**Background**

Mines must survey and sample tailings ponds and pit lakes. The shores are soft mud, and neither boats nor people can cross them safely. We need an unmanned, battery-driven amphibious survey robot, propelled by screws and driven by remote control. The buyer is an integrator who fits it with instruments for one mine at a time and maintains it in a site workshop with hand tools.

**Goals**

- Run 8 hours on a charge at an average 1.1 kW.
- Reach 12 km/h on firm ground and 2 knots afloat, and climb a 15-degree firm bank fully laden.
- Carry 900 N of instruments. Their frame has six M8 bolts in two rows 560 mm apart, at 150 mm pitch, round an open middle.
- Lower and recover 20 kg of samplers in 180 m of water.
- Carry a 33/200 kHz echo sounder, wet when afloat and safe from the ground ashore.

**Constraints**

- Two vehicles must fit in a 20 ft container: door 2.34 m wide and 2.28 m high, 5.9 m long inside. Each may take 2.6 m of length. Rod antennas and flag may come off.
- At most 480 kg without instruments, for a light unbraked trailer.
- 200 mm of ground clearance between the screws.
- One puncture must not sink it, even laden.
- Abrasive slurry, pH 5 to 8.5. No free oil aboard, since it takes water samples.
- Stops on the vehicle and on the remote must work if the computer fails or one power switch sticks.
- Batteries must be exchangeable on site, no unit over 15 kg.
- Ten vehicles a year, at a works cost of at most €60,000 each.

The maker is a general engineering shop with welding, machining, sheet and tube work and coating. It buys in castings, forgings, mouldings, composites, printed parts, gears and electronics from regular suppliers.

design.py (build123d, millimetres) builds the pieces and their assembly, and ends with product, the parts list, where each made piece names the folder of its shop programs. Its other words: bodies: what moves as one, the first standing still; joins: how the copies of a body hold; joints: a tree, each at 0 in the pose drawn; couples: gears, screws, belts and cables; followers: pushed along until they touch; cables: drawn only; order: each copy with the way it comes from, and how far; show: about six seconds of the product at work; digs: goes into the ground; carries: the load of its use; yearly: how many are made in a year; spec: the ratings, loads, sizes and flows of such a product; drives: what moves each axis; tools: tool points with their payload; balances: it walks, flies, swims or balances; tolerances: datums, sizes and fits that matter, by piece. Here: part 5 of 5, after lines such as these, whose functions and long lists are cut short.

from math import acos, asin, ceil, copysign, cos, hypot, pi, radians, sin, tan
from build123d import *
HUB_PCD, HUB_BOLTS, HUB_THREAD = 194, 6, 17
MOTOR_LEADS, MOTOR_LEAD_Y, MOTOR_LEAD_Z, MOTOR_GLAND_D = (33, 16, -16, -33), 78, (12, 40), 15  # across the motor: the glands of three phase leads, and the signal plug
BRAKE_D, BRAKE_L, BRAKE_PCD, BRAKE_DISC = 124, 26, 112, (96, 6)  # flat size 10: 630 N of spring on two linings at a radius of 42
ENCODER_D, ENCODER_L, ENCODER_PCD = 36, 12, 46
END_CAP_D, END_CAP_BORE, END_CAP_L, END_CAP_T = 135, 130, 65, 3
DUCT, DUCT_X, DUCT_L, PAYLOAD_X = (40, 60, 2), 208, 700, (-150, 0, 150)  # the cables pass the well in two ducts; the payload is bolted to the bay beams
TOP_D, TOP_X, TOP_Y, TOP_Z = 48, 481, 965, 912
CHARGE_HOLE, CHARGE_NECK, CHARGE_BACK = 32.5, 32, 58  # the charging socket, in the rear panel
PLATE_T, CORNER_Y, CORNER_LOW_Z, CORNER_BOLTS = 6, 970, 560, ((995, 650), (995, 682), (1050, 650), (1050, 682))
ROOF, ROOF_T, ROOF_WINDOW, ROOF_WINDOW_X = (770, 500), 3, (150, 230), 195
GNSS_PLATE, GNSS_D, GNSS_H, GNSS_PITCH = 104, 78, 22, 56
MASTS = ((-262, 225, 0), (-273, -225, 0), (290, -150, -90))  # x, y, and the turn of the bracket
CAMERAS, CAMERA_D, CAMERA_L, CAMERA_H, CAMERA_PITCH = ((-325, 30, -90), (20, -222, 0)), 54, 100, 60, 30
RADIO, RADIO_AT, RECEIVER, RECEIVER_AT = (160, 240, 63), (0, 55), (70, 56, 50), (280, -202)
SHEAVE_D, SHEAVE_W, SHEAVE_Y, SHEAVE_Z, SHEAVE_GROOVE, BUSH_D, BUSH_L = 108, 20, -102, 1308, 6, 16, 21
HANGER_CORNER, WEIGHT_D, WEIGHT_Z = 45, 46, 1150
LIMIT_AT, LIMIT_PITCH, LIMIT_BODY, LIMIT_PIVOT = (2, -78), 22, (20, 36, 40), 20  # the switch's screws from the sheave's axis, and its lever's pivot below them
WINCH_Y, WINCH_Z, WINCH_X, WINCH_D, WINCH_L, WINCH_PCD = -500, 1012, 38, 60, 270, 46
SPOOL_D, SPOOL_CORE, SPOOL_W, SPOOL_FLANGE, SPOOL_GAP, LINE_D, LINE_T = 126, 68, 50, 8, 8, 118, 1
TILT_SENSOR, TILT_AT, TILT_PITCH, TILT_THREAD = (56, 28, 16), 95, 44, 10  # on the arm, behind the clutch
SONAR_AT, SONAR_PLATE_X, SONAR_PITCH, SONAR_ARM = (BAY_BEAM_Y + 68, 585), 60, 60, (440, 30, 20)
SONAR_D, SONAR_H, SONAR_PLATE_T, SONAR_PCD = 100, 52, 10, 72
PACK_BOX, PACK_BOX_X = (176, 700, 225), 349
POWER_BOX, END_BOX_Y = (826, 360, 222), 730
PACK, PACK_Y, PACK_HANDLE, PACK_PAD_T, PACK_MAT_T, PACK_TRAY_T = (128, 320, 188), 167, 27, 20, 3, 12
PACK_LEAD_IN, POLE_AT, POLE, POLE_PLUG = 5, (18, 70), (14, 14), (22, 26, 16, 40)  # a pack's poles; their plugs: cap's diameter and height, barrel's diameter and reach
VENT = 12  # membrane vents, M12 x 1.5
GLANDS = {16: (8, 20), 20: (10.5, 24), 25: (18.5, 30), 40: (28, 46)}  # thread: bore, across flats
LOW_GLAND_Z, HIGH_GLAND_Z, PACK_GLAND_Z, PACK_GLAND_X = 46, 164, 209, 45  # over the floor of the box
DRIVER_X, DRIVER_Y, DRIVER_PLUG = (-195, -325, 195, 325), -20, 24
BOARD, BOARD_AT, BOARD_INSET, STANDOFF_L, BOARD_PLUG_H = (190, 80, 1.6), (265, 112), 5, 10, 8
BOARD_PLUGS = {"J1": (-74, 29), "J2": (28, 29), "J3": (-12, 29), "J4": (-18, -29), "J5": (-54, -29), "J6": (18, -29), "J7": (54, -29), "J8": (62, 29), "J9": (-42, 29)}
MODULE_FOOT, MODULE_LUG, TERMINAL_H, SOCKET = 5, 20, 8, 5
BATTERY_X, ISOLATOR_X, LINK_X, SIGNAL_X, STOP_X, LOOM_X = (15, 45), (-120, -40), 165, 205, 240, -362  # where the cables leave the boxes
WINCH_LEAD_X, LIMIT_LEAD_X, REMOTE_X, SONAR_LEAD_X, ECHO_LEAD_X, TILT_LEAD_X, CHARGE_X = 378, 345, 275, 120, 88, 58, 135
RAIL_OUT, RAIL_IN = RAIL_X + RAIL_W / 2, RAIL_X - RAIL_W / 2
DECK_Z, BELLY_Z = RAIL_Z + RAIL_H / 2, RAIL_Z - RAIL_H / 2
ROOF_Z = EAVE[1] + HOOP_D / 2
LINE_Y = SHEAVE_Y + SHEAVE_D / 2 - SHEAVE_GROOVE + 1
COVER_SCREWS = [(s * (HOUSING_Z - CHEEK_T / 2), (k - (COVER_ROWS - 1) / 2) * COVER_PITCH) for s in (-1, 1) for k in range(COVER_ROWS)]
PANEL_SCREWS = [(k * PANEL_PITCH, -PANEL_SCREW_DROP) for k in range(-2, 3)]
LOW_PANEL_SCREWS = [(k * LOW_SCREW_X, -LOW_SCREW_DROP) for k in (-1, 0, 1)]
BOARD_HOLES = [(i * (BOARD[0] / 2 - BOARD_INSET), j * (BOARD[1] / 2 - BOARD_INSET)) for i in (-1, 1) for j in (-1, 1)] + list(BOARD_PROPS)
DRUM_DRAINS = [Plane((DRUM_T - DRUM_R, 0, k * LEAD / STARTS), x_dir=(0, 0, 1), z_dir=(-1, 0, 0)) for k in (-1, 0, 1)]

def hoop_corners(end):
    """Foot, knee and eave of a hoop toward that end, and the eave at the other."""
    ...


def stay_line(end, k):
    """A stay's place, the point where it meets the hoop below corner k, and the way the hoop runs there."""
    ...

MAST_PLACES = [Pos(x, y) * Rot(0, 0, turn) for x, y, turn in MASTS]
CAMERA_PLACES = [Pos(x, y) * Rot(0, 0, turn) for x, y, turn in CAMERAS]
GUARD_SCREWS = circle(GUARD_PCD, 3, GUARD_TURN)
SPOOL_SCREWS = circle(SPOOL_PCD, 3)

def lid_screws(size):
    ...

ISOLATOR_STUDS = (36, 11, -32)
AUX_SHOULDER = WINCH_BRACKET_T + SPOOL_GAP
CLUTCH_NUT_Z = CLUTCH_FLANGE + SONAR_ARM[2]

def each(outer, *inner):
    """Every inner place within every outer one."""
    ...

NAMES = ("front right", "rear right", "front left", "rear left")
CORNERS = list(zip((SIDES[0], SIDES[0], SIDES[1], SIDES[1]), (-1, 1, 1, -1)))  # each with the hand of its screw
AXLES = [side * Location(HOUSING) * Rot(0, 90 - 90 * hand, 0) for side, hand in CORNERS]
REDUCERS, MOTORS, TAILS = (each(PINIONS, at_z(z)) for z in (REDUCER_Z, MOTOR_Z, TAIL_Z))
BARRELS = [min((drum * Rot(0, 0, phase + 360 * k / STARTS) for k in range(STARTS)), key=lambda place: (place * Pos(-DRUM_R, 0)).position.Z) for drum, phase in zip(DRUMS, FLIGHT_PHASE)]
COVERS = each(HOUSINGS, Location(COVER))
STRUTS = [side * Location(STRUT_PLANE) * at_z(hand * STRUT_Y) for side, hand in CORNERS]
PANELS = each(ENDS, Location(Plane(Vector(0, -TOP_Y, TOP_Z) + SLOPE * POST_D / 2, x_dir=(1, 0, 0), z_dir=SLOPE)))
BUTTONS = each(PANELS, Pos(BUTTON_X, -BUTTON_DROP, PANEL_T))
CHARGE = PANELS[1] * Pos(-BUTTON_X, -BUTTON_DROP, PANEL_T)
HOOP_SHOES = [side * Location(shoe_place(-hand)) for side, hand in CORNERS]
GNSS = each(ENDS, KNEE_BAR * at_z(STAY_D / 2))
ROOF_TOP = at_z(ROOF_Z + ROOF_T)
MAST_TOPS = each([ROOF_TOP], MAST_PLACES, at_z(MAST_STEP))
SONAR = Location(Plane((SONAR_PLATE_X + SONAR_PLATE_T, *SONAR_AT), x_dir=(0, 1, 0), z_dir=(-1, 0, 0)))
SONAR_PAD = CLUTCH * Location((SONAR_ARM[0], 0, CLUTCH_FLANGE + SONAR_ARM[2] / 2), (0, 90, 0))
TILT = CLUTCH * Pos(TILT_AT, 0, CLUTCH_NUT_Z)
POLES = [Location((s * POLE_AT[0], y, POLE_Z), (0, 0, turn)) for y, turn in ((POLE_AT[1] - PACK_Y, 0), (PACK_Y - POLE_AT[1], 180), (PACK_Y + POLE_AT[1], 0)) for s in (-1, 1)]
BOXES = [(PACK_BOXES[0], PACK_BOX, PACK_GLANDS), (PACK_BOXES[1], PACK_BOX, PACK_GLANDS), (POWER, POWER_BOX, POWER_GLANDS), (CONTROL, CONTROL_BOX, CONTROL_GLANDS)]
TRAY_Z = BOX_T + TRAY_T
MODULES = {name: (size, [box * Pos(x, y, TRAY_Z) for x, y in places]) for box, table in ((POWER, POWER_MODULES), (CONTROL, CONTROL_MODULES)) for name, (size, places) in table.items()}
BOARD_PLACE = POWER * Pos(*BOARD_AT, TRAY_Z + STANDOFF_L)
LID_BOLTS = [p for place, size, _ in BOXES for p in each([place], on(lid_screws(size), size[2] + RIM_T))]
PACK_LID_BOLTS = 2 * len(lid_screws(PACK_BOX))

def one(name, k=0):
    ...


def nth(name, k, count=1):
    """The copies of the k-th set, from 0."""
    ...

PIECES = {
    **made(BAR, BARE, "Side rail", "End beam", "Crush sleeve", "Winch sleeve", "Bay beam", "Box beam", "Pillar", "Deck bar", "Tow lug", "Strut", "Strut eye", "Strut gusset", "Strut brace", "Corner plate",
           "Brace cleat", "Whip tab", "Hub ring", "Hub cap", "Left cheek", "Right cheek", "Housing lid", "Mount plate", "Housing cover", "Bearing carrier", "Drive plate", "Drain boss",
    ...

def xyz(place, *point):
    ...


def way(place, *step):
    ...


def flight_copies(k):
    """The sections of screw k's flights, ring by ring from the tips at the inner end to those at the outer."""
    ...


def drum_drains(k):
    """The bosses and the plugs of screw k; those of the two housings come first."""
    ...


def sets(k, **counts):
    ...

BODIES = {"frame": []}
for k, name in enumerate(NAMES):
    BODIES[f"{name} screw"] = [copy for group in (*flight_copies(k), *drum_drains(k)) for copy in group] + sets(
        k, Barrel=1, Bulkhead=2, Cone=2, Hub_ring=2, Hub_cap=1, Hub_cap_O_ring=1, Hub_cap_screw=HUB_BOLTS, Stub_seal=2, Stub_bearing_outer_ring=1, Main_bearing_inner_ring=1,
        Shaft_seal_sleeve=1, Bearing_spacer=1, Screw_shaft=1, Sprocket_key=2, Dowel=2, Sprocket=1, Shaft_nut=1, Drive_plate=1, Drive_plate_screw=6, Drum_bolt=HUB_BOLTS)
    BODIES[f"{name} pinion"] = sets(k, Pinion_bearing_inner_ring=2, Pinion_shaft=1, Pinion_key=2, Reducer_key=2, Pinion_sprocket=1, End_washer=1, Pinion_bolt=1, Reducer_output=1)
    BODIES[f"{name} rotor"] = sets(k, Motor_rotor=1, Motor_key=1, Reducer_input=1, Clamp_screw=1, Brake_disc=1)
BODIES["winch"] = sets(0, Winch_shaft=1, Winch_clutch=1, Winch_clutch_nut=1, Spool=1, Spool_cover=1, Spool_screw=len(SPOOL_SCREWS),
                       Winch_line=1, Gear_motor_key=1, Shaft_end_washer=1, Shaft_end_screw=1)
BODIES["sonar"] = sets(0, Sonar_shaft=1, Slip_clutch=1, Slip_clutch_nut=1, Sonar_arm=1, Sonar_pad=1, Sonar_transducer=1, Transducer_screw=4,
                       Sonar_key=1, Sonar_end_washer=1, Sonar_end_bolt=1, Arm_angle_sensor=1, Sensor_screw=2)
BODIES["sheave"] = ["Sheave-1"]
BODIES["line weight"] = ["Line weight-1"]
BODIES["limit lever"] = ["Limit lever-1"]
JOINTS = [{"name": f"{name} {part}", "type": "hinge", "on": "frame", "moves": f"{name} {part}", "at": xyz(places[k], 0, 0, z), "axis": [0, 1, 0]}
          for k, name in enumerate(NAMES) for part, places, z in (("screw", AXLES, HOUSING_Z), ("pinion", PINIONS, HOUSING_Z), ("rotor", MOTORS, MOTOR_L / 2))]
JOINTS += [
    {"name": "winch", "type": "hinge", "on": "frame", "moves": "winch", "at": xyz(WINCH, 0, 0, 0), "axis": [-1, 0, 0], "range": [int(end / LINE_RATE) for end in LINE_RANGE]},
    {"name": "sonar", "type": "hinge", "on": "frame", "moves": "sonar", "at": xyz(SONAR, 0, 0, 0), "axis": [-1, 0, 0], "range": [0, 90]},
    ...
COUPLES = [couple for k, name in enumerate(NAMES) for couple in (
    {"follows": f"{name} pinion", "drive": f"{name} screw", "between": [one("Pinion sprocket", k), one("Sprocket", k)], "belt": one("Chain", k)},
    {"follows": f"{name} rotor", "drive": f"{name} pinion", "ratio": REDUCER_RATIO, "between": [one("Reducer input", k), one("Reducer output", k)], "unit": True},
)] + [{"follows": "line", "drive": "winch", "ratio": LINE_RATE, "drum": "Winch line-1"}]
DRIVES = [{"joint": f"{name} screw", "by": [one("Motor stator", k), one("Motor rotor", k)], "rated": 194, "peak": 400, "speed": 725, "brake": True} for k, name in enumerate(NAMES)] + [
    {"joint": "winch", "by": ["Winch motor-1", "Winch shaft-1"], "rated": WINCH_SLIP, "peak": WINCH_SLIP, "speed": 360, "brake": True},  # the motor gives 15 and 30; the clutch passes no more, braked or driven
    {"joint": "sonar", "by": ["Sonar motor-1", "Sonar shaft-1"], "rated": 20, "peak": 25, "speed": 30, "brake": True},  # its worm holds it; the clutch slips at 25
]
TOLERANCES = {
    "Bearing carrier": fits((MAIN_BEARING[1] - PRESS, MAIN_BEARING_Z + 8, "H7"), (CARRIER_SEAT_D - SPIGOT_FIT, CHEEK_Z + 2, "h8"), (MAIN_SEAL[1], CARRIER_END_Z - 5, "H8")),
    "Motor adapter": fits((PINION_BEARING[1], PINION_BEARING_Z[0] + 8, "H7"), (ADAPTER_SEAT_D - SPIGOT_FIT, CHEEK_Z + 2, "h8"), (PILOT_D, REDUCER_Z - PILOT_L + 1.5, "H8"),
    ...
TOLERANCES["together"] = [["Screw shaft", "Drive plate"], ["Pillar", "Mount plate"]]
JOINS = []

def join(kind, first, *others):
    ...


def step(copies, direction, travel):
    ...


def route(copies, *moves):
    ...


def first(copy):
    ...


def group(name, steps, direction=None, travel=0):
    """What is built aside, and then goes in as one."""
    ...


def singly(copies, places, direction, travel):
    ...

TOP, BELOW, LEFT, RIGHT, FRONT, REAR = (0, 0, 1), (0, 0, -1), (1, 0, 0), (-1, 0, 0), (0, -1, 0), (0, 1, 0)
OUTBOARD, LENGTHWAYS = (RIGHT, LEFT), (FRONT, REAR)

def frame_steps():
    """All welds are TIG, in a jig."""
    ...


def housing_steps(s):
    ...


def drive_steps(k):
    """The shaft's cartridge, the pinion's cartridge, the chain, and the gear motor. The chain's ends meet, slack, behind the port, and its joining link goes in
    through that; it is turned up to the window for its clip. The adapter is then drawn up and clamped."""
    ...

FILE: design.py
def drum_steps(k):
    """The drum is welded, trued at both hubs and leak-tested, bolted to its drive plate, and closed by its cap and strut."""
    out, back = way(AXLES[k], 0, 0, 1), way(AXLES[k], 0, 0, -1)
    sections = flight_copies(k)
    middles, tips = sections[1:-1], (sections[-1], sections[0])
    barrel, cones, rings = one("Barrel", k), nth("Cone", k, 2), nth("Hub ring", k, 2)
    bulkheads, (bosses, plugs), drains = nth("Bulkhead", k, 2), drum_drains(k), each([BARRELS[k]], [Location(drain) for drain in DRUM_DRAINS])
    join("weld", barrel, *bulkheads, *cones, *sum(middles, []), *bosses)
    for inner, outer in zip(sections, sections[1:]):
        for pair in zip(inner, outer):
            join("weld", *pair)
    drum = [first(barrel), step(bulkheads[0], out, 220), step(bulkheads[1], back, 220), *[step(ring, out, 720) for ring in middles], *singly(bosses, drains, (0, 0, 1), 20)]
    for e, toward in enumerate((out, back)):
        join("weld", cones[e], rings[e], *tips[e])
        drum += [*group(f"drum end {2 * k + e + 1}", [first(cones[e]), step(rings[e], (back, out)[e], 150)], toward, 60), step(tips[e], toward, 140)]
    drum += singly(plugs, drains, (0, 0, 1), 20)
    join("press", one("Hub cap", k), *nth("Stub seal", k, 2), one("Stub bearing outer ring", k))
    join("press", one("Stub axle", k), one("Stub seal sleeve", k))
    join("snap", one("Circlip", k), one("Stub axle", k))
    cap = [first(one("Hub cap", k)), *[step(seal, out, 30) for seal in nth("Stub seal", k, 2)], step(sets(k, Stub_bearing_outer_ring=1, Stub_bearing_inner_ring=1), back, 40),
           *group(f"stub {k + 1}", [first(one("Stub axle", k)), step(one("Stub seal sleeve", k), back, 50)], out, 50), step(one("Circlip", k), back, 20), step(one("Hub cap O-ring", k), back, 30)]
    strut, plate = one("Strut", k), one("Corner plate", k)
    join("weld", strut, plate, *sets(k, Strut_eye=1, Strut_gusset=1, Strut_brace=1))
    join("weld", plate, one("Strut gusset", k))
    join("weld", one("Strut brace", k), one("Brace cleat", k))
    frame = [first(plate), step(strut, OUTBOARD[k // 2], 60), step(one("Strut eye", k), way(STRUTS[k], -1, 0, 0), 40), step(one("Strut gusset", k), OUTBOARD[k // 2], 60),
             step(one("Strut brace", k), way(STRUTS[k], 0, 1, 0), 60), step(one("Brace cleat", k), TOP, 40)]
    bolts = nth("Drum bolt", k, HUB_BOLTS)
    if k == 1:
        join("weld", plate, "Whip tab-1")
        frame += [step("Whip tab-1", RIGHT, 30)]
    return [
        *group(f"drum {k + 1}", drum, out, 300), *[route([bolts[i] for i in half], way(AXLES[k], 0, 0, -27), way(AXLES[k], s * 260, 0, 0)) for s, half in ((1, (0, 1, 5)), (-1, (2, 3, 4)))],
        *group(f"hub cap {k + 1}", cap, out, 50), step(nth("Hub cap screw", k, HUB_BOLTS), out, 40), step(one("Stub shim", k), out, 80),
        *group(f"strut {k + 1}", frame, out, 200),
        step(nth("Strut bolt", k, 4), OUTBOARD[k // 2], 90), step(nth("Strut nut", k, 4), OUTBOARD[1 - k // 2], 20),
        step(nth("Strut bolt", k + 4, 4), out, 90), step(nth("Strut nut", k + 4, 4), back, 20),
        step(one("Stub lock bolt", k), way(STRUTS[k], 0, -1, 0), 30), step(one("Stub washer", k), out, 40), step(one("Stub nut", k), out, 40), step(one("Stub nipple", k), out, 20),
        step(one("Shackle", k), BELOW, 80), step(one("Shackle pin", k), OUTBOARD[k // 2], 60),
    ]


BOX_NAMES = [("Battery", 0), ("Battery", 1), ("Power", 0), ("Control", 0)]


def box_steps(b):
    (kind, k), (_, size, glands) = BOX_NAMES[b], BOXES[b]
    tub, tray, rim = (one(f"{kind} {part}", k) for part in ("tub", "tray", "rim"))
    sides = nth("Battery side", k, 2) if b < 2 else nth("Box side", b - 2, 2)
    join("weld", tub, tray, rim, *sides)
    join("weld", rim, *sides)
    steps = [first(tub), step(tray, TOP, 240), step(sides, TOP, 240), step(rim, TOP, 30)]
    if b < 2:
        nuts = nth("Long rivet nut", b, PACK_LID_BOLTS // 2)
        join("crimp", rim, *nuts)
        steps.append(step(nuts, TOP, 30))
    wall = next(g[3] for g in glands if g[2] == VENT)
    steps += [step(one("Vent", b), (0, wall, 0), 20), step(one("Vent nut", b), (0, -wall, 0), 45)]
    later = []  # the glands toward the end rails go in once the box is in its place
    for m in GLANDS:
        before = sum(g[2] == m for box in BOXES[:b] for g in box[2])
        for wall in (-1, 1):
            here = [before + i for i, g in enumerate(g for g in glands if g[2] == m) if g[3] == wall]
            if here:
                (later if (b, wall) in ((2, 1), (3, -1)) else steps).extend(
                    [step([one(f"Gland M{m}", i) for i in here], (0, wall, 0), 20), step([one(f"Gland nut M{m}", i) for i in here], (0, -wall, 0), 45)])
    aside = ((8, 0, 0), (-8, 0, 0), (0, 20, 0), (0, -26, 0))[b]
    return [{"group": f"box {b + 1}", "steps": steps}, route(f"@box {b + 1}", (0, 0, 10), aside, (0, 0, 400)), step(nth("Box screw", b, 4), TOP, 20), *later]


def lid_steps(lid, gasket, stops, under):
    """The gasket is bonded to the lid and holds its stop rings, so all come off as one."""
    join("glue", lid, gasket)
    join("press", gasket, *stops)
    return [first(lid), step(gasket, under, 20), step(stops, under, 10)]


def cover_steps(s):
    out, count = way(COVERS[s], 0, 0, 1), len(COVER_SCREWS)
    cover = lid_steps(one("Housing cover", s), one("Cover gasket", s), nth("Gasket stop", s, count), way(COVERS[s], 0, 0, -1))
    return [*group(f"cover {s + 1}", cover, out, 30), step(nth("Cover screw", s, count), out, 30)]


def electric_steps():
    for k in range(4):
        join("rests", one("Battery pack", k), one("Battery mat", k))
        join("glue", one("Battery mat", k), one("Battery tub", k // 2))
        join("glue", one("Battery pad", k), one("Battery lid", k // 2))
    for k in range(2 * len(POLES)):
        join("press", one("Battery plug", k), one("Battery pack", 2 * (k // len(POLES)) + (k % len(POLES) > 1)))
    modules = [copy for name, (_, places) in MODULES.items() for copy in nth(name, 0, len(places))]
    steps = [step(modules, TOP, 260), step(nth("Tray screw", 0, 2 * len(modules)), TOP, 20), step(nth("Standoff", 0, len(BOARD_HOLES)), TOP, 20), step("Stop board-1", TOP, 260),
             step(nth("Board screw", 0, len(BOARD_HOLES)), TOP, 20), step(nth("Battery mat", 0, 4), TOP, 260), step(nth("Battery pack", 0, 4), TOP, 260), step(nth("Battery plug", 0, 2 * len(POLES)), TOP, 60)]
    used = 2 * len(COVER_SCREWS)
    for b, (kind, k) in enumerate(BOX_NAMES):
        count = len(lid_screws(BOXES[b][1]))
        lid = lid_steps(one(f"{kind} lid", k), one(f"{kind} gasket", k), [one("Gasket stop", used + i) for i in range(count)], BELOW)
        lid += [step(nth("Battery pad", k, 2), BELOW, 20)] * (b < 2)
        past_winch = [(0, 0, 12), (0, -26, 0)] * (kind == "Control")
        steps += [{"group": f"lid {b + 1}", "steps": lid}, route(f"@lid {b + 1}", *past_winch, (0, 0, 200))]
        used += count
    return steps + [step(nth("Battery lid screw", 0, PACK_LID_BOLTS) + nth("Lid screw", 0, len(LID_BOLTS) - PACK_LID_BOLTS), TOP, 30)]


def panel_steps():
    steps = []
    for e, (sheet, switch, side) in enumerate((("End panel-1", "Stop button-1", 1), ("Rear panel-1", "Battery isolator-1", -1))):
        panel = [first(sheet), step(switch, way(PANELS[e], 0, 0, side), 70), step(one("Switch nut", e), way(PANELS[e], 0, 0, -side), 70)]
        panel += [step("Charging socket-1", way(CHARGE, 0, 0, -1), 40), step("Socket nut-1", way(CHARGE, 0, 0, 1), 40)] * e
        steps += group(f"end panel {e + 1}", panel, way(PANELS[e], 0, 0, 1), 90) + [step(nth("Panel screw", e, len(PANEL_SCREWS + LOW_PANEL_SCREWS)), way(PANELS[e], 0, 0, 1), 20)]
    return steps


def tool_steps():
    join("weld", "Sonar arm-1", "Sonar pad-1")
    join("linked", "Winch line-1", "Spool-1")  # its end is knotted round the core
    for k in range(4):
        join("glue", one("Foam block", k), *nth("Box beam", k // 2, 2))
    arm = [first("Sonar arm-1"), step("Sonar pad-1", REAR, 20), step("Sonar transducer-1", REAR, 20), step(nth("Transducer screw", 0, 4), FRONT, 40),
           step("Arm angle sensor-1", RIGHT, 20), step(nth("Sensor screw", 0, 2), RIGHT, 30)]
    return [
        route(["Sonar motor-1", "Sonar shaft-1"], (56, 0, 0), (0, 0, -200)), step(nth("Sonar motor screw", 0, 4), RIGHT, 30), step("Sonar key-1", REAR, 15), step("Slip clutch-1", RIGHT, 50),
        *group("sonar arm", arm, RIGHT, 40), step("Slip clutch nut-1", RIGHT, 20), step("Sonar end washer-1", RIGHT, 15), step(one("Sonar end bolt"), RIGHT, 30),
        step("Winch bracket-1", TOP, 30), step(nth("Winch bolt", 0, 2), TOP, 60), step(nth("Winch nut", 0, 2), BELOW, 20),
        step(["Winch motor-1", "Winch shaft-1"], LEFT, 70), step(nth("Winch motor screw", 0, 4), RIGHT, 20), step("Gear motor key-1", TOP, 15),
        step("Winch clutch-1", RIGHT, 50), step("Spool-1", RIGHT, 60), step("Winch clutch nut-1", RIGHT, 40), step("Shaft end washer-1", RIGHT, 40), step(one("Shaft end screw"), RIGHT, 40),
        step("Spool cover-1", RIGHT, 15), step(nth("Spool screw", 0, len(SPOOL_SCREWS)), RIGHT, 15), {"put": ["Winch line-1"], "in_place": "wound"},
        step("Spool guard-1", RIGHT, 80), step(nth("Guard screw", 0, len(GUARD_SCREWS)), RIGHT, 20),  # the line's end is drawn out through the snout
        step(nth("Foam block", 0, 4), BELOW, 150),
    ]


def cage_steps():
    bars = nth("Knee bar", 0, 2) + nth("Roof bar", 0, 2) + nth("Roof rib", 0, 2)
    weldment = [first("Hoop-1"), step(bars, LEFT, 40), step("Hoop-2", LEFT, 60)]
    for k, (side, hand) in enumerate(CORNERS):
        hoop = one("Hoop", k // 2)
        stays = [one(f"{'Left' if hand > 0 else 'Right'} {kind} stay", k // 2) for kind in ("knee", "roof")]
        join("weld", hoop, *stays, one("Hoop shoe", k))
        join("weld", one("Cage foot", k + 4), one("Hoop shoe", k))
        join("weld", one("Cage foot", k), *stays)
        weldment += singly(stays, [side * Location(stay_line(-hand, i)[0]) for i in (1, 2)], (0, 0, -1), 60)
    for s in range(2):
        join("weld", one("Hoop", s), *bars, "Roof plate-1")
        join("weld", one("Knee bar", s), one("GNSS plate", s))
        join("weld", one("Roof rib", s), "Roof plate-1")
    weldment += [*singly(nth("Hoop shoe", 0, 4), HOOP_SHOES, (0, 0, -1), 20), step(nth("Cage foot", 0, 8), BELOW, 20), step(["Roof plate-1", *nth("GNSS plate", 0, 2)], TOP, 30)]
    block = [first("Left hanger-1"), step(["Limit switch-1", "Limit lever-1"], LEFT, 60), step(nth("Limit switch screw", 0, 2), LEFT, 40), step(nth("Limit switch nut", 0, 2), RIGHT, 20),
             step(nth("Sheave bolt", 0, 3), LEFT, 50), step(nth("Roller bush", 0, 3), RIGHT, 50), step("Sheave-1", RIGHT, 50),
             *group("fairlead", [first("Fairlead-1"), step("Eyelet-1", BELOW, 20)], REAR, 50), step(nth("Fairlead screw", 0, 2), LEFT, 20),
             step("Right hanger-1", RIGHT, 30), step(nth("Sheave nut", 0, 3), RIGHT, 20), step(nth("Fairlead screw", 1, 2), RIGHT, 20)]
    join("glue", "Eyelet-1", "Fairlead-1")
    weldment += [
        step(nth("Grommet", 0, 3), TOP, 15), step(["Radio-1", "Remote receiver-1", *nth("GNSS antenna", 0, 2), *nth("Antenna bracket", 0, 3)], TOP, 30), *[step(sets(k, Camera=1, Camera_lens=1), TOP, 30) for k in range(2)],
        step(nth("Roof screw", 0, 14), BELOW, 20), *group("sheave block", block, BELOW, 60), step(nth("Roof bolt", 0, 10), TOP, 20), step(nth("Roof nut", 0, 10), BELOW, 100),
        step(["Telemetry antenna-1", *nth("Rod antenna", 0, 2)], TOP, 40), *[route(one("Antenna nut", k), (0, 0, -19), way(MAST_PLACES[k], 0, 60, 0), (0, 0, 100)) for k in range(3)],
    ]
    join("glue", "Flag-1", "Flag whip-1")
    return [*group("cage", weldment, TOP, 300), step(nth("Cage bolt", 0, 8), TOP, 30), step("Line weight-1", BELOW, 50), step("Flag whip-1", TOP, 30), step("Flag-1", TOP, 320)]


ORDER = frame_steps() + housing_steps(0) + housing_steps(1)
for k in range(4):
    ORDER += drive_steps(k)
ORDER += cover_steps(0) + cover_steps(1)

for k in range(4):
    ORDER += drum_steps(k)
ORDER += tool_steps()
for b in range(4):
    ORDER += box_steps(b)
ORDER += electric_steps() + cage_steps() + panel_steps()


# ---------------------------------------------------------------- cables
def cable(d, *corners, finish="black rubber", bend=3.3, moving=None):
    """Straight runs, with bends of so many diameters' radius; moving: a body, and how many of the first corners it carries."""
    spots = [Vector(corner) for corner in corners]
    runs = [(b - a).normalized() for a, b in zip(spots, spots[1:])]
    points = [(0, spots[0], runs[0])]
    for k in range(1, len(runs)):
        reach = bend * d * tan(radians(runs[k - 1].get_angle(runs[k])) / 2)
        points += [(k, spots[k] - runs[k - 1] * reach, runs[k - 1]), (k, spots[k] + runs[k] * reach, runs[k])]
    points.append((len(runs), spots[-1], runs[-1]))
    return {"d": d, "finish": finish, "through": [[moving[0] if moving and k < moving[1] else "frame", [round(v, 2) for v in spot], [round(v, 4) for v in run]] for k, spot, run in points]}


def terminal(name, x=0, k=0):
    """A place on a module's row of terminals."""
    size, places = MODULES[name]
    return Vector(xyz(places[k], x, 0, size[2] + TERMINAL_H))


def socket(name, x, k=0, side=-1):
    size, places = MODULES[name]
    return Vector(xyz(places[k], x, side * (size[1] / 2 + SOCKET), LOW_GLAND_Z - TRAY_Z))


def plug(name):
    return Vector(xyz(BOARD_PLACE, *BOARD_PLUGS[name], BOARD[2] + BOARD_PLUG_H))


def over(spot, z):
    return Vector(spot.X, spot.Y, z)


def arch(d, a, b, z, finish="black rubber"):
    return cable(d, a, over(a, z), over(b, z), b, finish=finish)


def landing(spot):
    """The last corners of a cable that comes in at the upper glands."""
    return over(spot, HIGH), spot


def radio(side, y):
    return Vector(RADIO_AT[0] + side * (RADIO[0] / 2 + SOCKET), y, ROOF_Z + ROOF_T + RADIO[2] / 2)


def through_window(side, y):
    """From under the roof up to the radio."""
    end = radio(side, y)
    return (side * WINDOW_WAY, y, ROOF_Z - DROOP), (side * WINDOW_WAY, y, end.Z), end


LOW, HIGH, WALL_Y = DECK_Z + LOW_GLAND_Z, DECK_Z + HIGH_GLAND_Z, END_BOX_Y - POWER_BOX[1] / 2
ALLEY_Y, WINDOW_WAY, DROOP, TIE = 440, 160, 140, 19  # the alley between the boxes; cables are tied TIE off a tube's axis
RED, GREY = "#a32620 plastic", "#77797c plastic"
BUNDLE = ((4, -2.3), (0, 4.6), (-4, -2.3))  # three phase leads, tied together; their gland has a three-hole insert
MOUTH_Y = DUCT_L / 2 + 25  # the ducts' ends are rounded and lined with edge strip


def in_duct(side, across, up):
    """A cable's x and z in the left (1) or the right (-1) duct."""
    return side * (DUCT_X + across), DECK_Z + up


def past_well(x, across, up):
    """From the power box's upper glands through the left duct to the control box's."""
    lane, z = in_duct(1, across, up)
    return (x, WALL_Y + 60, HIGH), (x, WALL_Y - 55, HIGH), (lane, MOUTH_Y, z), (lane, -MOUTH_Y, z), (x, 55 - WALL_Y, HIGH)


def from_sonar(x, across, up, y):
    """From the rear alley through the right duct, and across the front alley to the control box."""
    lane, z = in_duct(-1, across, up)
    return (lane, y, z), (lane, -y, z), (x, -y - 60, HIGH), (x, -WALL_Y - 50, HIGH)


def down_stay(x, off):
    """From under the roof down the front left roof stay to the control box."""
    place, head, _ = stay_line(-1, 2)
    return *(place.origin + (head - place.origin) * t + (-TIE, off, 0) for t in (0.8, 0.35)), (x, 10 - ALLEY_Y + off, HIGH), (x, -WALL_Y - 50, HIGH)


def motor_cables(k):
    """Three phase leads, and signals with brake; under the cap the leads go on to the brake and the encoder. The front motors' leads pass the well in the ducts."""
    outward, front, cables = copysign(1, DRIVER_X[k]), k % 2 == 0, []
    for i, x in enumerate(MOTOR_LEADS):
        signal = i == len(BUNDLE)
        (across, up), outboard = (0, 0) if signal else BUNDLE[i], CORNERS[k][1] * x
        start, loop = (Vector(xyz(MOTORS[k], x, MOTOR_LEAD_Y + rise, z)) for rise, z in ((0, MOTOR_LEAD_Z[1]), (20 + outboard / 4, 105 + outboard / 2)))
        end = socket("Motor controller", outward * (DRIVER_PLUG if signal else across - DRIVER_PLUG), k) + (0, 0, up)
        y = copysign(ALLEY_Y, start.Y) + across + (32 * signal if not front else -32 * (not signal))
        if front:
            lane, z = in_duct(outward, *((11, 7) if signal else (across - 8.5, 12 + up)))
            run = [(lane, y, z), (lane, MOUTH_Y + 25, z), (end.X, WALL_Y - 55, end.Z)]
        else:
            run = [(end.X, y, end.Z)]
        cables.append(cable(7 if signal else 7.5, start, loop, (outward * (RAIL_IN - 15), y, end.Z), *run, end))
    gap, top = (BRAKE_D + END_CAP_BORE) / 4, BRAKE_L + 9
    return cables + [
        cable(2.5, *(xyz(TAILS[k], x, 0, z) for x, z in ((-gap, 0), (-gap, top + 4), (20 - gap, top + 4), (20 - gap, BRAKE_L))), finish=RED),
        cable(2.5, *(xyz(TAILS[k] * Rot(0, 0, 60), x, 0, z) for x, z in ((gap, 0), (gap, top), (ENCODER_D / 2, top))), finish=GREY),
        arch(12, terminal("Fuse block", outward * (36, 18)[k % 2]), terminal("Motor controller", -outward * 35, k), HIGH - (35, 20)[k % 2]),
        arch(5, plug(f"J{k + 4}"), terminal("Motor controller", outward * 35, k), HIGH - 68 + 7 * k, GREY),
    ]


def battery_cables(s):
    """Single cores: two jumpers between the packs, and two leads to the terminal block."""
    z, reach, cables = DECK_Z + PACK_GLAND_Z, POLE_PLUG[3], []
    inner, outer = PACK_Y - POLE_AT[1] - reach, PACK_Y + POLE_AT[1] + reach
    for side, lane, to, finish in ((-s, 410, BATTERY_X[0], RED), (s, 425, BATTERY_X[1], "black rubber")):
        pole, gland = (s * PACK_BOX_X + side * x for x in (POLE_AT[0], PACK_GLAND_X))
        cables += [cable(10, (pole, -inner, z), (pole, 15 - inner, z), (gland, 0, z), (pole, inner - 15, z), (pole, inner, z), finish=finish, bend=3.1),
                   cable(10, (pole, outer, z), (pole, outer + 13, z), (gland, outer + 48, z), (gland, lane, z), (s * to, lane, z), (s * to, lane + 30, LOW),
                         socket("Terminal block", s * to), finish=finish, bend=3.1)]
    return cables


def isolator_cable(x, side, end):
    stud = Vector(xyz(BUTTONS[1], -ISOLATOR_STUDS[0], side * ISOLATOR_STUDS[1], ISOLATOR_STUDS[2]))
    return cable(12, stud, (x, stud.Y, stud.Z), (x, TOP_Y + 5, HIGH), *landing(end), finish=RED)


def gnss_cable(end):
    """Along the knee bar and up the left hoop."""
    _, knee, eave, _ = hoop_corners(end)
    start, inward = Vector(xyz(GNSS[end > 0], -end * GNSS_D / 2, 0, ROOF_T + 8)), Vector(-TIE - 3, 0, TIE)
    last = radio(1, RADIO_AT[1] + end * 70)
    return cable(5, start, (knee.X - TIE - 6, start.Y, start.Z), eave + Vector(-TIE - 3, end * 20, TIE + 8), (eave.X - TIE - 3, last.Y, last.Z), last)


LINE_START, LINE_OVER = Vector(0, WINCH_Y, WINCH_Z), Vector(0, SHEAVE_Y, SHEAVE_Z)
LINE_RUN = (LINE_OVER - LINE_START).normalized()
LINE_SIDE = Vector(1, 0, 0).cross(LINE_RUN)
BUTTON_BACK = [xyz(BUTTONS[0], 0, 0, z) for z in (-100, -50)]
STOP_JOIN = terminal("Stop terminals", -11)
TOOL_FEED = terminal("Tool relay", 10)
CHARGE_LEAD = [Vector(xyz(CHARGE, 0, 0, z)) for z in (-CHARGE_BACK, -CHARGE_BACK - 52)]
ARM_SIDE = SONAR_PLATE_X + SONAR_PLATE_T - AUX_SHOULDER - CLUTCH_NUT_Z - 8
HEAD = Vector(xyz(SONAR_PAD, -SONAR_D / 2, 0, PLATE_T + 20))
CAN_TOP = Vector(xyz(SONAR, 12, -158, -30))
SENSOR_LEAD = Vector(xyz(TILT, 0, 4, TILT_SENSOR[2]))
LIMIT_LEAD = Vector(BUSH_L / 2 + ROOF_T + 20, SHEAVE_Y + LIMIT_AT[0], SHEAVE_Z + LIMIT_AT[1] - 14)
RECEIVER_LEAD = Vector(RECEIVER_AT[0] - RECEIVER[0] / 2, RECEIVER_AT[1], radio(1, 0).Z)
REMOTE_STOP = Vector(RECEIVER_AT[0], RECEIVER_AT[1] - RECEIVER[1] / 2, radio(1, 0).Z)

# Supply rails
#   51.8 V: four packs in parallel, 200 Ah, each fused at 80 A -> two single cores of 25 mm2 from each box, a gland each -> terminal block -> isolator -> main fuse, 300 A, 50 mm2.
#   Charging, 58.8 V 32 A from a charger ashore, 7 hours: socket in the rear panel -> 2 x 6 mm2 -> charge fuse, 40 A -> terminal block, with the isolator off.
#   51.8 V drives, 4 x 58 A rated and 4 x 125 A for seconds: main fuse -> two contactors in series -> fuse block, 4 x 80 A -> a motor controller each, 2 x 10 mm2 for 125 C.
#   24 V, 20 A: 15 A branch fuse -> converter -> stop board (4.5 A), link cable to the control box (12 A), roof loom (2 A).
#   First stop channel, 4 A: stop board J2 -> stop terminals -> the receiver's first relay -> the button's first contact -> first contactor's coil (J3) and the four brakes (J4 to J7).
#   Second stop channel, 0.5 A: J2 -> the receiver's second relay -> the button's second contact -> second contactor's coil (J9), the controllers' safe torque off (J4 to J7),
#   and, from the stop terminals, the tool relay's coil and the stop input of the winch and sonar driver.
#   24 V tools, 10 A: link cable -> tool relay -> the motor and brake supply of the winch and sonar driver; its logic is fed from the computer's side.
#   Each coil on the board discharges into a 39 V suppressor, four times as fast as into a diode.
#   The contactors' mirror contacts, in series, reach the computer at J8; it enables nothing until both have opened, so a weld is found at the next stop.
#   The relays drop on the remote's stop, on a lost link and on a loss of their supply, whatever the computer does.
# Drivers and inputs
#   Screw motors: their controller, three single leads of 10 mm2 for 180 C. Encoders (5 V) and thermistors: the same controller, 7 mm cable.
#   Brakes: stop board J4 to J7, with CAN and safe torque off in the grey lead to the controller, and on in its 7 mm cable.
#   Winch motor with its brake and encoder, and sonar motor: the winch and sonar driver, a 7 mm cable each.
#   The line's limit switch: that driver's own limit input, which brakes the winch and bars winding in.
#   Arm angle sensor: the computer, which takes the hull's pitch off it. The motor stows the arm by this angle, so a slipped clutch needs no resetting.
#   Transducer: the echo sounder; its cable and the sensor's twist about the arm's pivot. Navigation unit, echo sounder and driver: the computer.
#   Cameras, GNSS antennas, rod antennas, and the receiver's supply and sticks: the radio unit; Ethernet runs in the roof loom and the link cable.
#   A cable of several cores is drawn to one terminal row, and its other cores are looped on from there
#   The computer reaches CAN, and enables contactors and brakes, through the signal cable to J8.
CABLES = [
    *[one_cable for s in (-1, 1) for one_cable in battery_cables(s)],
    isolator_cable(ISOLATOR_X[0], 1, terminal("Main fuse", -25)), isolator_cable(ISOLATOR_X[1], -1, terminal("Terminal block", ISOLATOR_X[1])),
    arch(12, terminal("Main fuse", 25), terminal("Contactor", -14), HIGH - 25, RED),
    arch(12, terminal("Contactor", 14), terminal("Contactor", 14, 1), HIGH - 25, RED), arch(12, terminal("Contactor", -14, 1), terminal("Fuse block"), HIGH - 5, RED),
    cable(12, socket("Terminal block", 0, 0, 1), socket("Fuse block", 0)),
    cable(14, *CHARGE_LEAD, (CHARGE_X, CHARGE_LEAD[1].Y, CHARGE_LEAD[1].Z), (CHARGE_X, TOP_Y + 20, HIGH), *landing(terminal("Charge fuse") + (0, 4, 0))),
    arch(8, terminal("Charge fuse", -9) - (0, 6, 0), terminal("Terminal block", 35), HIGH - 5, RED),
    arch(5, terminal("Main fuse", 8) - (0, 9, 0), terminal("Converter", 65) - (0, 9, 0), HIGH - 65, RED), arch(5, terminal("Terminal block", -15), terminal("Converter", 50), HIGH + 20),
    arch(6, terminal("Converter", 30), plug("J1"), HIGH + 30, GREY), *[arch(5, plug(name), terminal("Contactor", 0, k) + (0, 7, 0), HIGH - 42 - 12 * k, GREY) for k, name in enumerate(("J3", "J9"))],
    *[one_cable for k in range(4) for one_cable in motor_cables(k)],
    cable(15, *landing(terminal("Converter", 5))[::-1], (LINK_X, END_BOX_Y + 50, HIGH + 32), *past_well(LINK_X, -9, 40),
          (LINK_X, -WALL_Y - 30, HIGH), (LINK_X, TOOL_FEED.Y, HIGH + 26), over(TOOL_FEED, HIGH + 26), TOOL_FEED),
    arch(6, terminal("Tool relay", -14), terminal("Winch and sonar driver", -40), HIGH - 45, RED), arch(4, terminal("Stop terminals", 9) - (0, 6, 0), terminal("Tool relay", -6) - (0, 6, 0), HIGH - 75, GREY),
    cable(7, *landing(plug("J8"))[::-1], *past_well(SIGNAL_X, 4, 50), (SIGNAL_X, -END_BOX_Y, HIGH), *landing(terminal("Computer", 70)), finish=GREY),
    cable(7, *landing(plug("J2"))[::-1], *past_well(STOP_X, 13, 48), *landing(STOP_JOIN + (0, 5, 0))),
    cable(7, *landing(STOP_JOIN - (0, 5, 0))[::-1], (STOP_X, -TOP_Y, HIGH), *BUTTON_BACK),
    cable(7, REMOTE_STOP, REMOTE_STOP - (0, 70, 0), *down_stay(REMOTE_X, -4), *landing(terminal("Stop terminals", 16))),
    arch(4, terminal("Stop terminals", 3), terminal("Winch and sonar driver", 21), HIGH - 70, GREY),
    cable(26, *landing(terminal("Converter", -50))[::-1], (LOOM_X, WALL_Y + 90, HIGH), (LOOM_X, ALLEY_Y + 6, HIGH),
          (-425, 430, 1090), (-392, 290, 1270), (-300, 130, 1335), (-190, 95, radio(-1, 95).Z), radio(-1, 95), bend=3.1),
    arch(6, terminal("Tool relay", -3) + (0, 6, 0), terminal("Ethernet switch", 20), HIGH - 60, GREY), arch(6, terminal("Ethernet switch", -20), terminal("Computer", 50), HIGH - 40, GREY),
    arch(5, terminal("Navigation unit"), terminal("Computer", 25), HIGH - 60, GREY), arch(5, terminal("Echo sounder", -30), terminal("Computer", -40), HIGH - 60, GREY),
    arch(5, terminal("Winch and sonar driver", -5), terminal("Computer"), HIGH - 50, GREY),
    cable(7, (WINCH_X + WINCH_L, WINCH_Y, WINCH_Z), (WINCH_LEAD_X, WINCH_Y, WINCH_Z), (WINCH_LEAD_X, -ALLEY_Y - 20, HIGH), (WINCH_LEAD_X, -WALL_Y - 50, HIGH), *landing(terminal("Winch and sonar driver", 43))),
    cable(7, CAN_TOP, CAN_TOP + (0, 0, 45), *from_sonar(SONAR_LEAD_X, 8, 48, MOUTH_Y + 14), *landing(terminal("Winch and sonar driver", -20))),
    cable(6, HEAD, HEAD - (30, 0, 0), HEAD - (30, 70, 0), (ARM_SIDE, HEAD.Y - 130, HEAD.Z), (ARM_SIDE, SENSOR_LEAD.Y + 100, HEAD.Z), (4, SENSOR_LEAD.Y + 40, HEAD.Z + 6),
          *((x, SONAR_AT[0], HEAD.Z + 4) for x in (0, -80)), (-80, MOUTH_Y + 7, DECK_Z + 38), *from_sonar(ECHO_LEAD_X, -2, 38, MOUTH_Y + 7),
          *landing(terminal("Echo sounder", 24)), moving=("sonar", 7)),
    cable(5, SENSOR_LEAD, SENSOR_LEAD - (25, 0, 0), *((x, SONAR_AT[0], SENSOR_LEAD.Z) for x in (SENSOR_LEAD.X - 25, -95)), (-95, MOUTH_Y, DECK_Z + 29),
          *from_sonar(TILT_LEAD_X, -12, 29, MOUTH_Y), *landing(terminal("Computer", -20)), moving=("sonar", 3)),
    *[cable(5, xyz(top, 0, 0, -20), (x, y, ROOF_Z - DROOP), *through_window(copysign(1, x), to), bend=13) for top, (x, y, _), to in zip(MAST_TOPS, MASTS, (55, -5, 10))],
    cable(5, LIMIT_LEAD, LIMIT_LEAD + (50, 0, 0), *down_stay(LIMIT_LEAD_X, 4), *landing(terminal("Winch and sonar driver", 32))),
    cable(5, RECEIVER_LEAD, RECEIVER_LEAD - (60, 0, 0), radio(1, -40) + (60, 0, 0), radio(1, -40)),
    cable(6, *(xyz(ROOF_TOP * CAMERA_PLACES[0], 0, y, CAMERA_H) for y in (CAMERA_L / 2, 90)), radio(-1, CAMERAS[0][1]) - (50, 0, 0), radio(-1, CAMERAS[0][1])),
    cable(6, *(xyz(ROOF_TOP * CAMERA_PLACES[1], 0, y, CAMERA_H) for y in (CAMERA_L / 2, 75)), *((CAMERAS[1][0], RADIO_AT[1] - RADIO[1] / 2 - y, radio(1, 0).Z) for y in (30, SOCKET))),
    gnss_cable(-1), gnss_cable(1),
    {"d": LINE_T, "finish": "#b39a5e plastic", "through": [
        ["frame", list(LINE_START + LINE_SIDE * LINE_D / 2), list(LINE_RUN)], ["frame", list(LINE_OVER + LINE_SIDE * (LINE_Y - SHEAVE_Y)), list(LINE_RUN)],
        ["frame", [0, SHEAVE_Y + (LINE_Y - SHEAVE_Y) / 2, SHEAVE_Z + (LINE_Y - SHEAVE_Y) * cos(pi / 6)], [0, cos(pi / 6), -0.5]], ["frame", [0, LINE_Y, SHEAVE_Z], [0, 0, -1]]]},
    {"d": LINE_T, "finish": "#b39a5e plastic", "through": [["frame", [0, LINE_Y, SHEAVE_Z], [0, 0, -1]], ["line weight", [0, LINE_Y, WEIGHT_Z + WEIGHT_D / 2], [0, 0, -1]]]},
]
SCREWS = [f"{name} screw" for name in NAMES]
product = {
    "name": "Amphibious screw-propelled survey robot",
    "yearly": 10,
    "pieces": PIECES,
    "bodies": BODIES,
    "joins": JOINS,
    "joints": JOINTS,
    "couples": COUPLES,
    "followers": [{"joint": "limit lever", "between": ["Limit lever-1", "Line weight-1"], "toward": -1}],
    "drives": DRIVES,
    "balances": True,  # it swims
    "digs": ["Line weight-1"],  # it goes down through the water to the bed
    "tools": [{"on": "Line weight-1", "at": [0, LINE_Y, WEIGHT_Z], "payload_kg": 20}],
    "carries": [{"on": nth("Bay beam", 0, 2), "newtons": 900}],
    "tolerances": TOLERANCES,
    "cables": CABLES,
    "order": ORDER,
    "show": [
        {"move": {joint: 360 * hand for joint, (_, hand) in zip(SCREWS, CORNERS)}, "seconds": 2, "steady": True},
        {"move": {"sonar": 90}, "seconds": 1},
        {"move": {"winch": 900, "sheave": 1080}, "seconds": 1.5},
        {"move": {"winch": -44, "sheave": -53, "sonar": 0}, "seconds": 1},
        {"move": {joint: 360 * hand + 240 for joint, (_, hand) in zip(SCREWS, CORNERS)}, "seconds": 1.5, "steady": True},
    ],
    "spec": {"size": [2083, 2362, None], "grams": 411000, "volts": 51.8, "watts": 1100, "run_hours": 8, "use": "vehicle, outdoor, wet"},
}
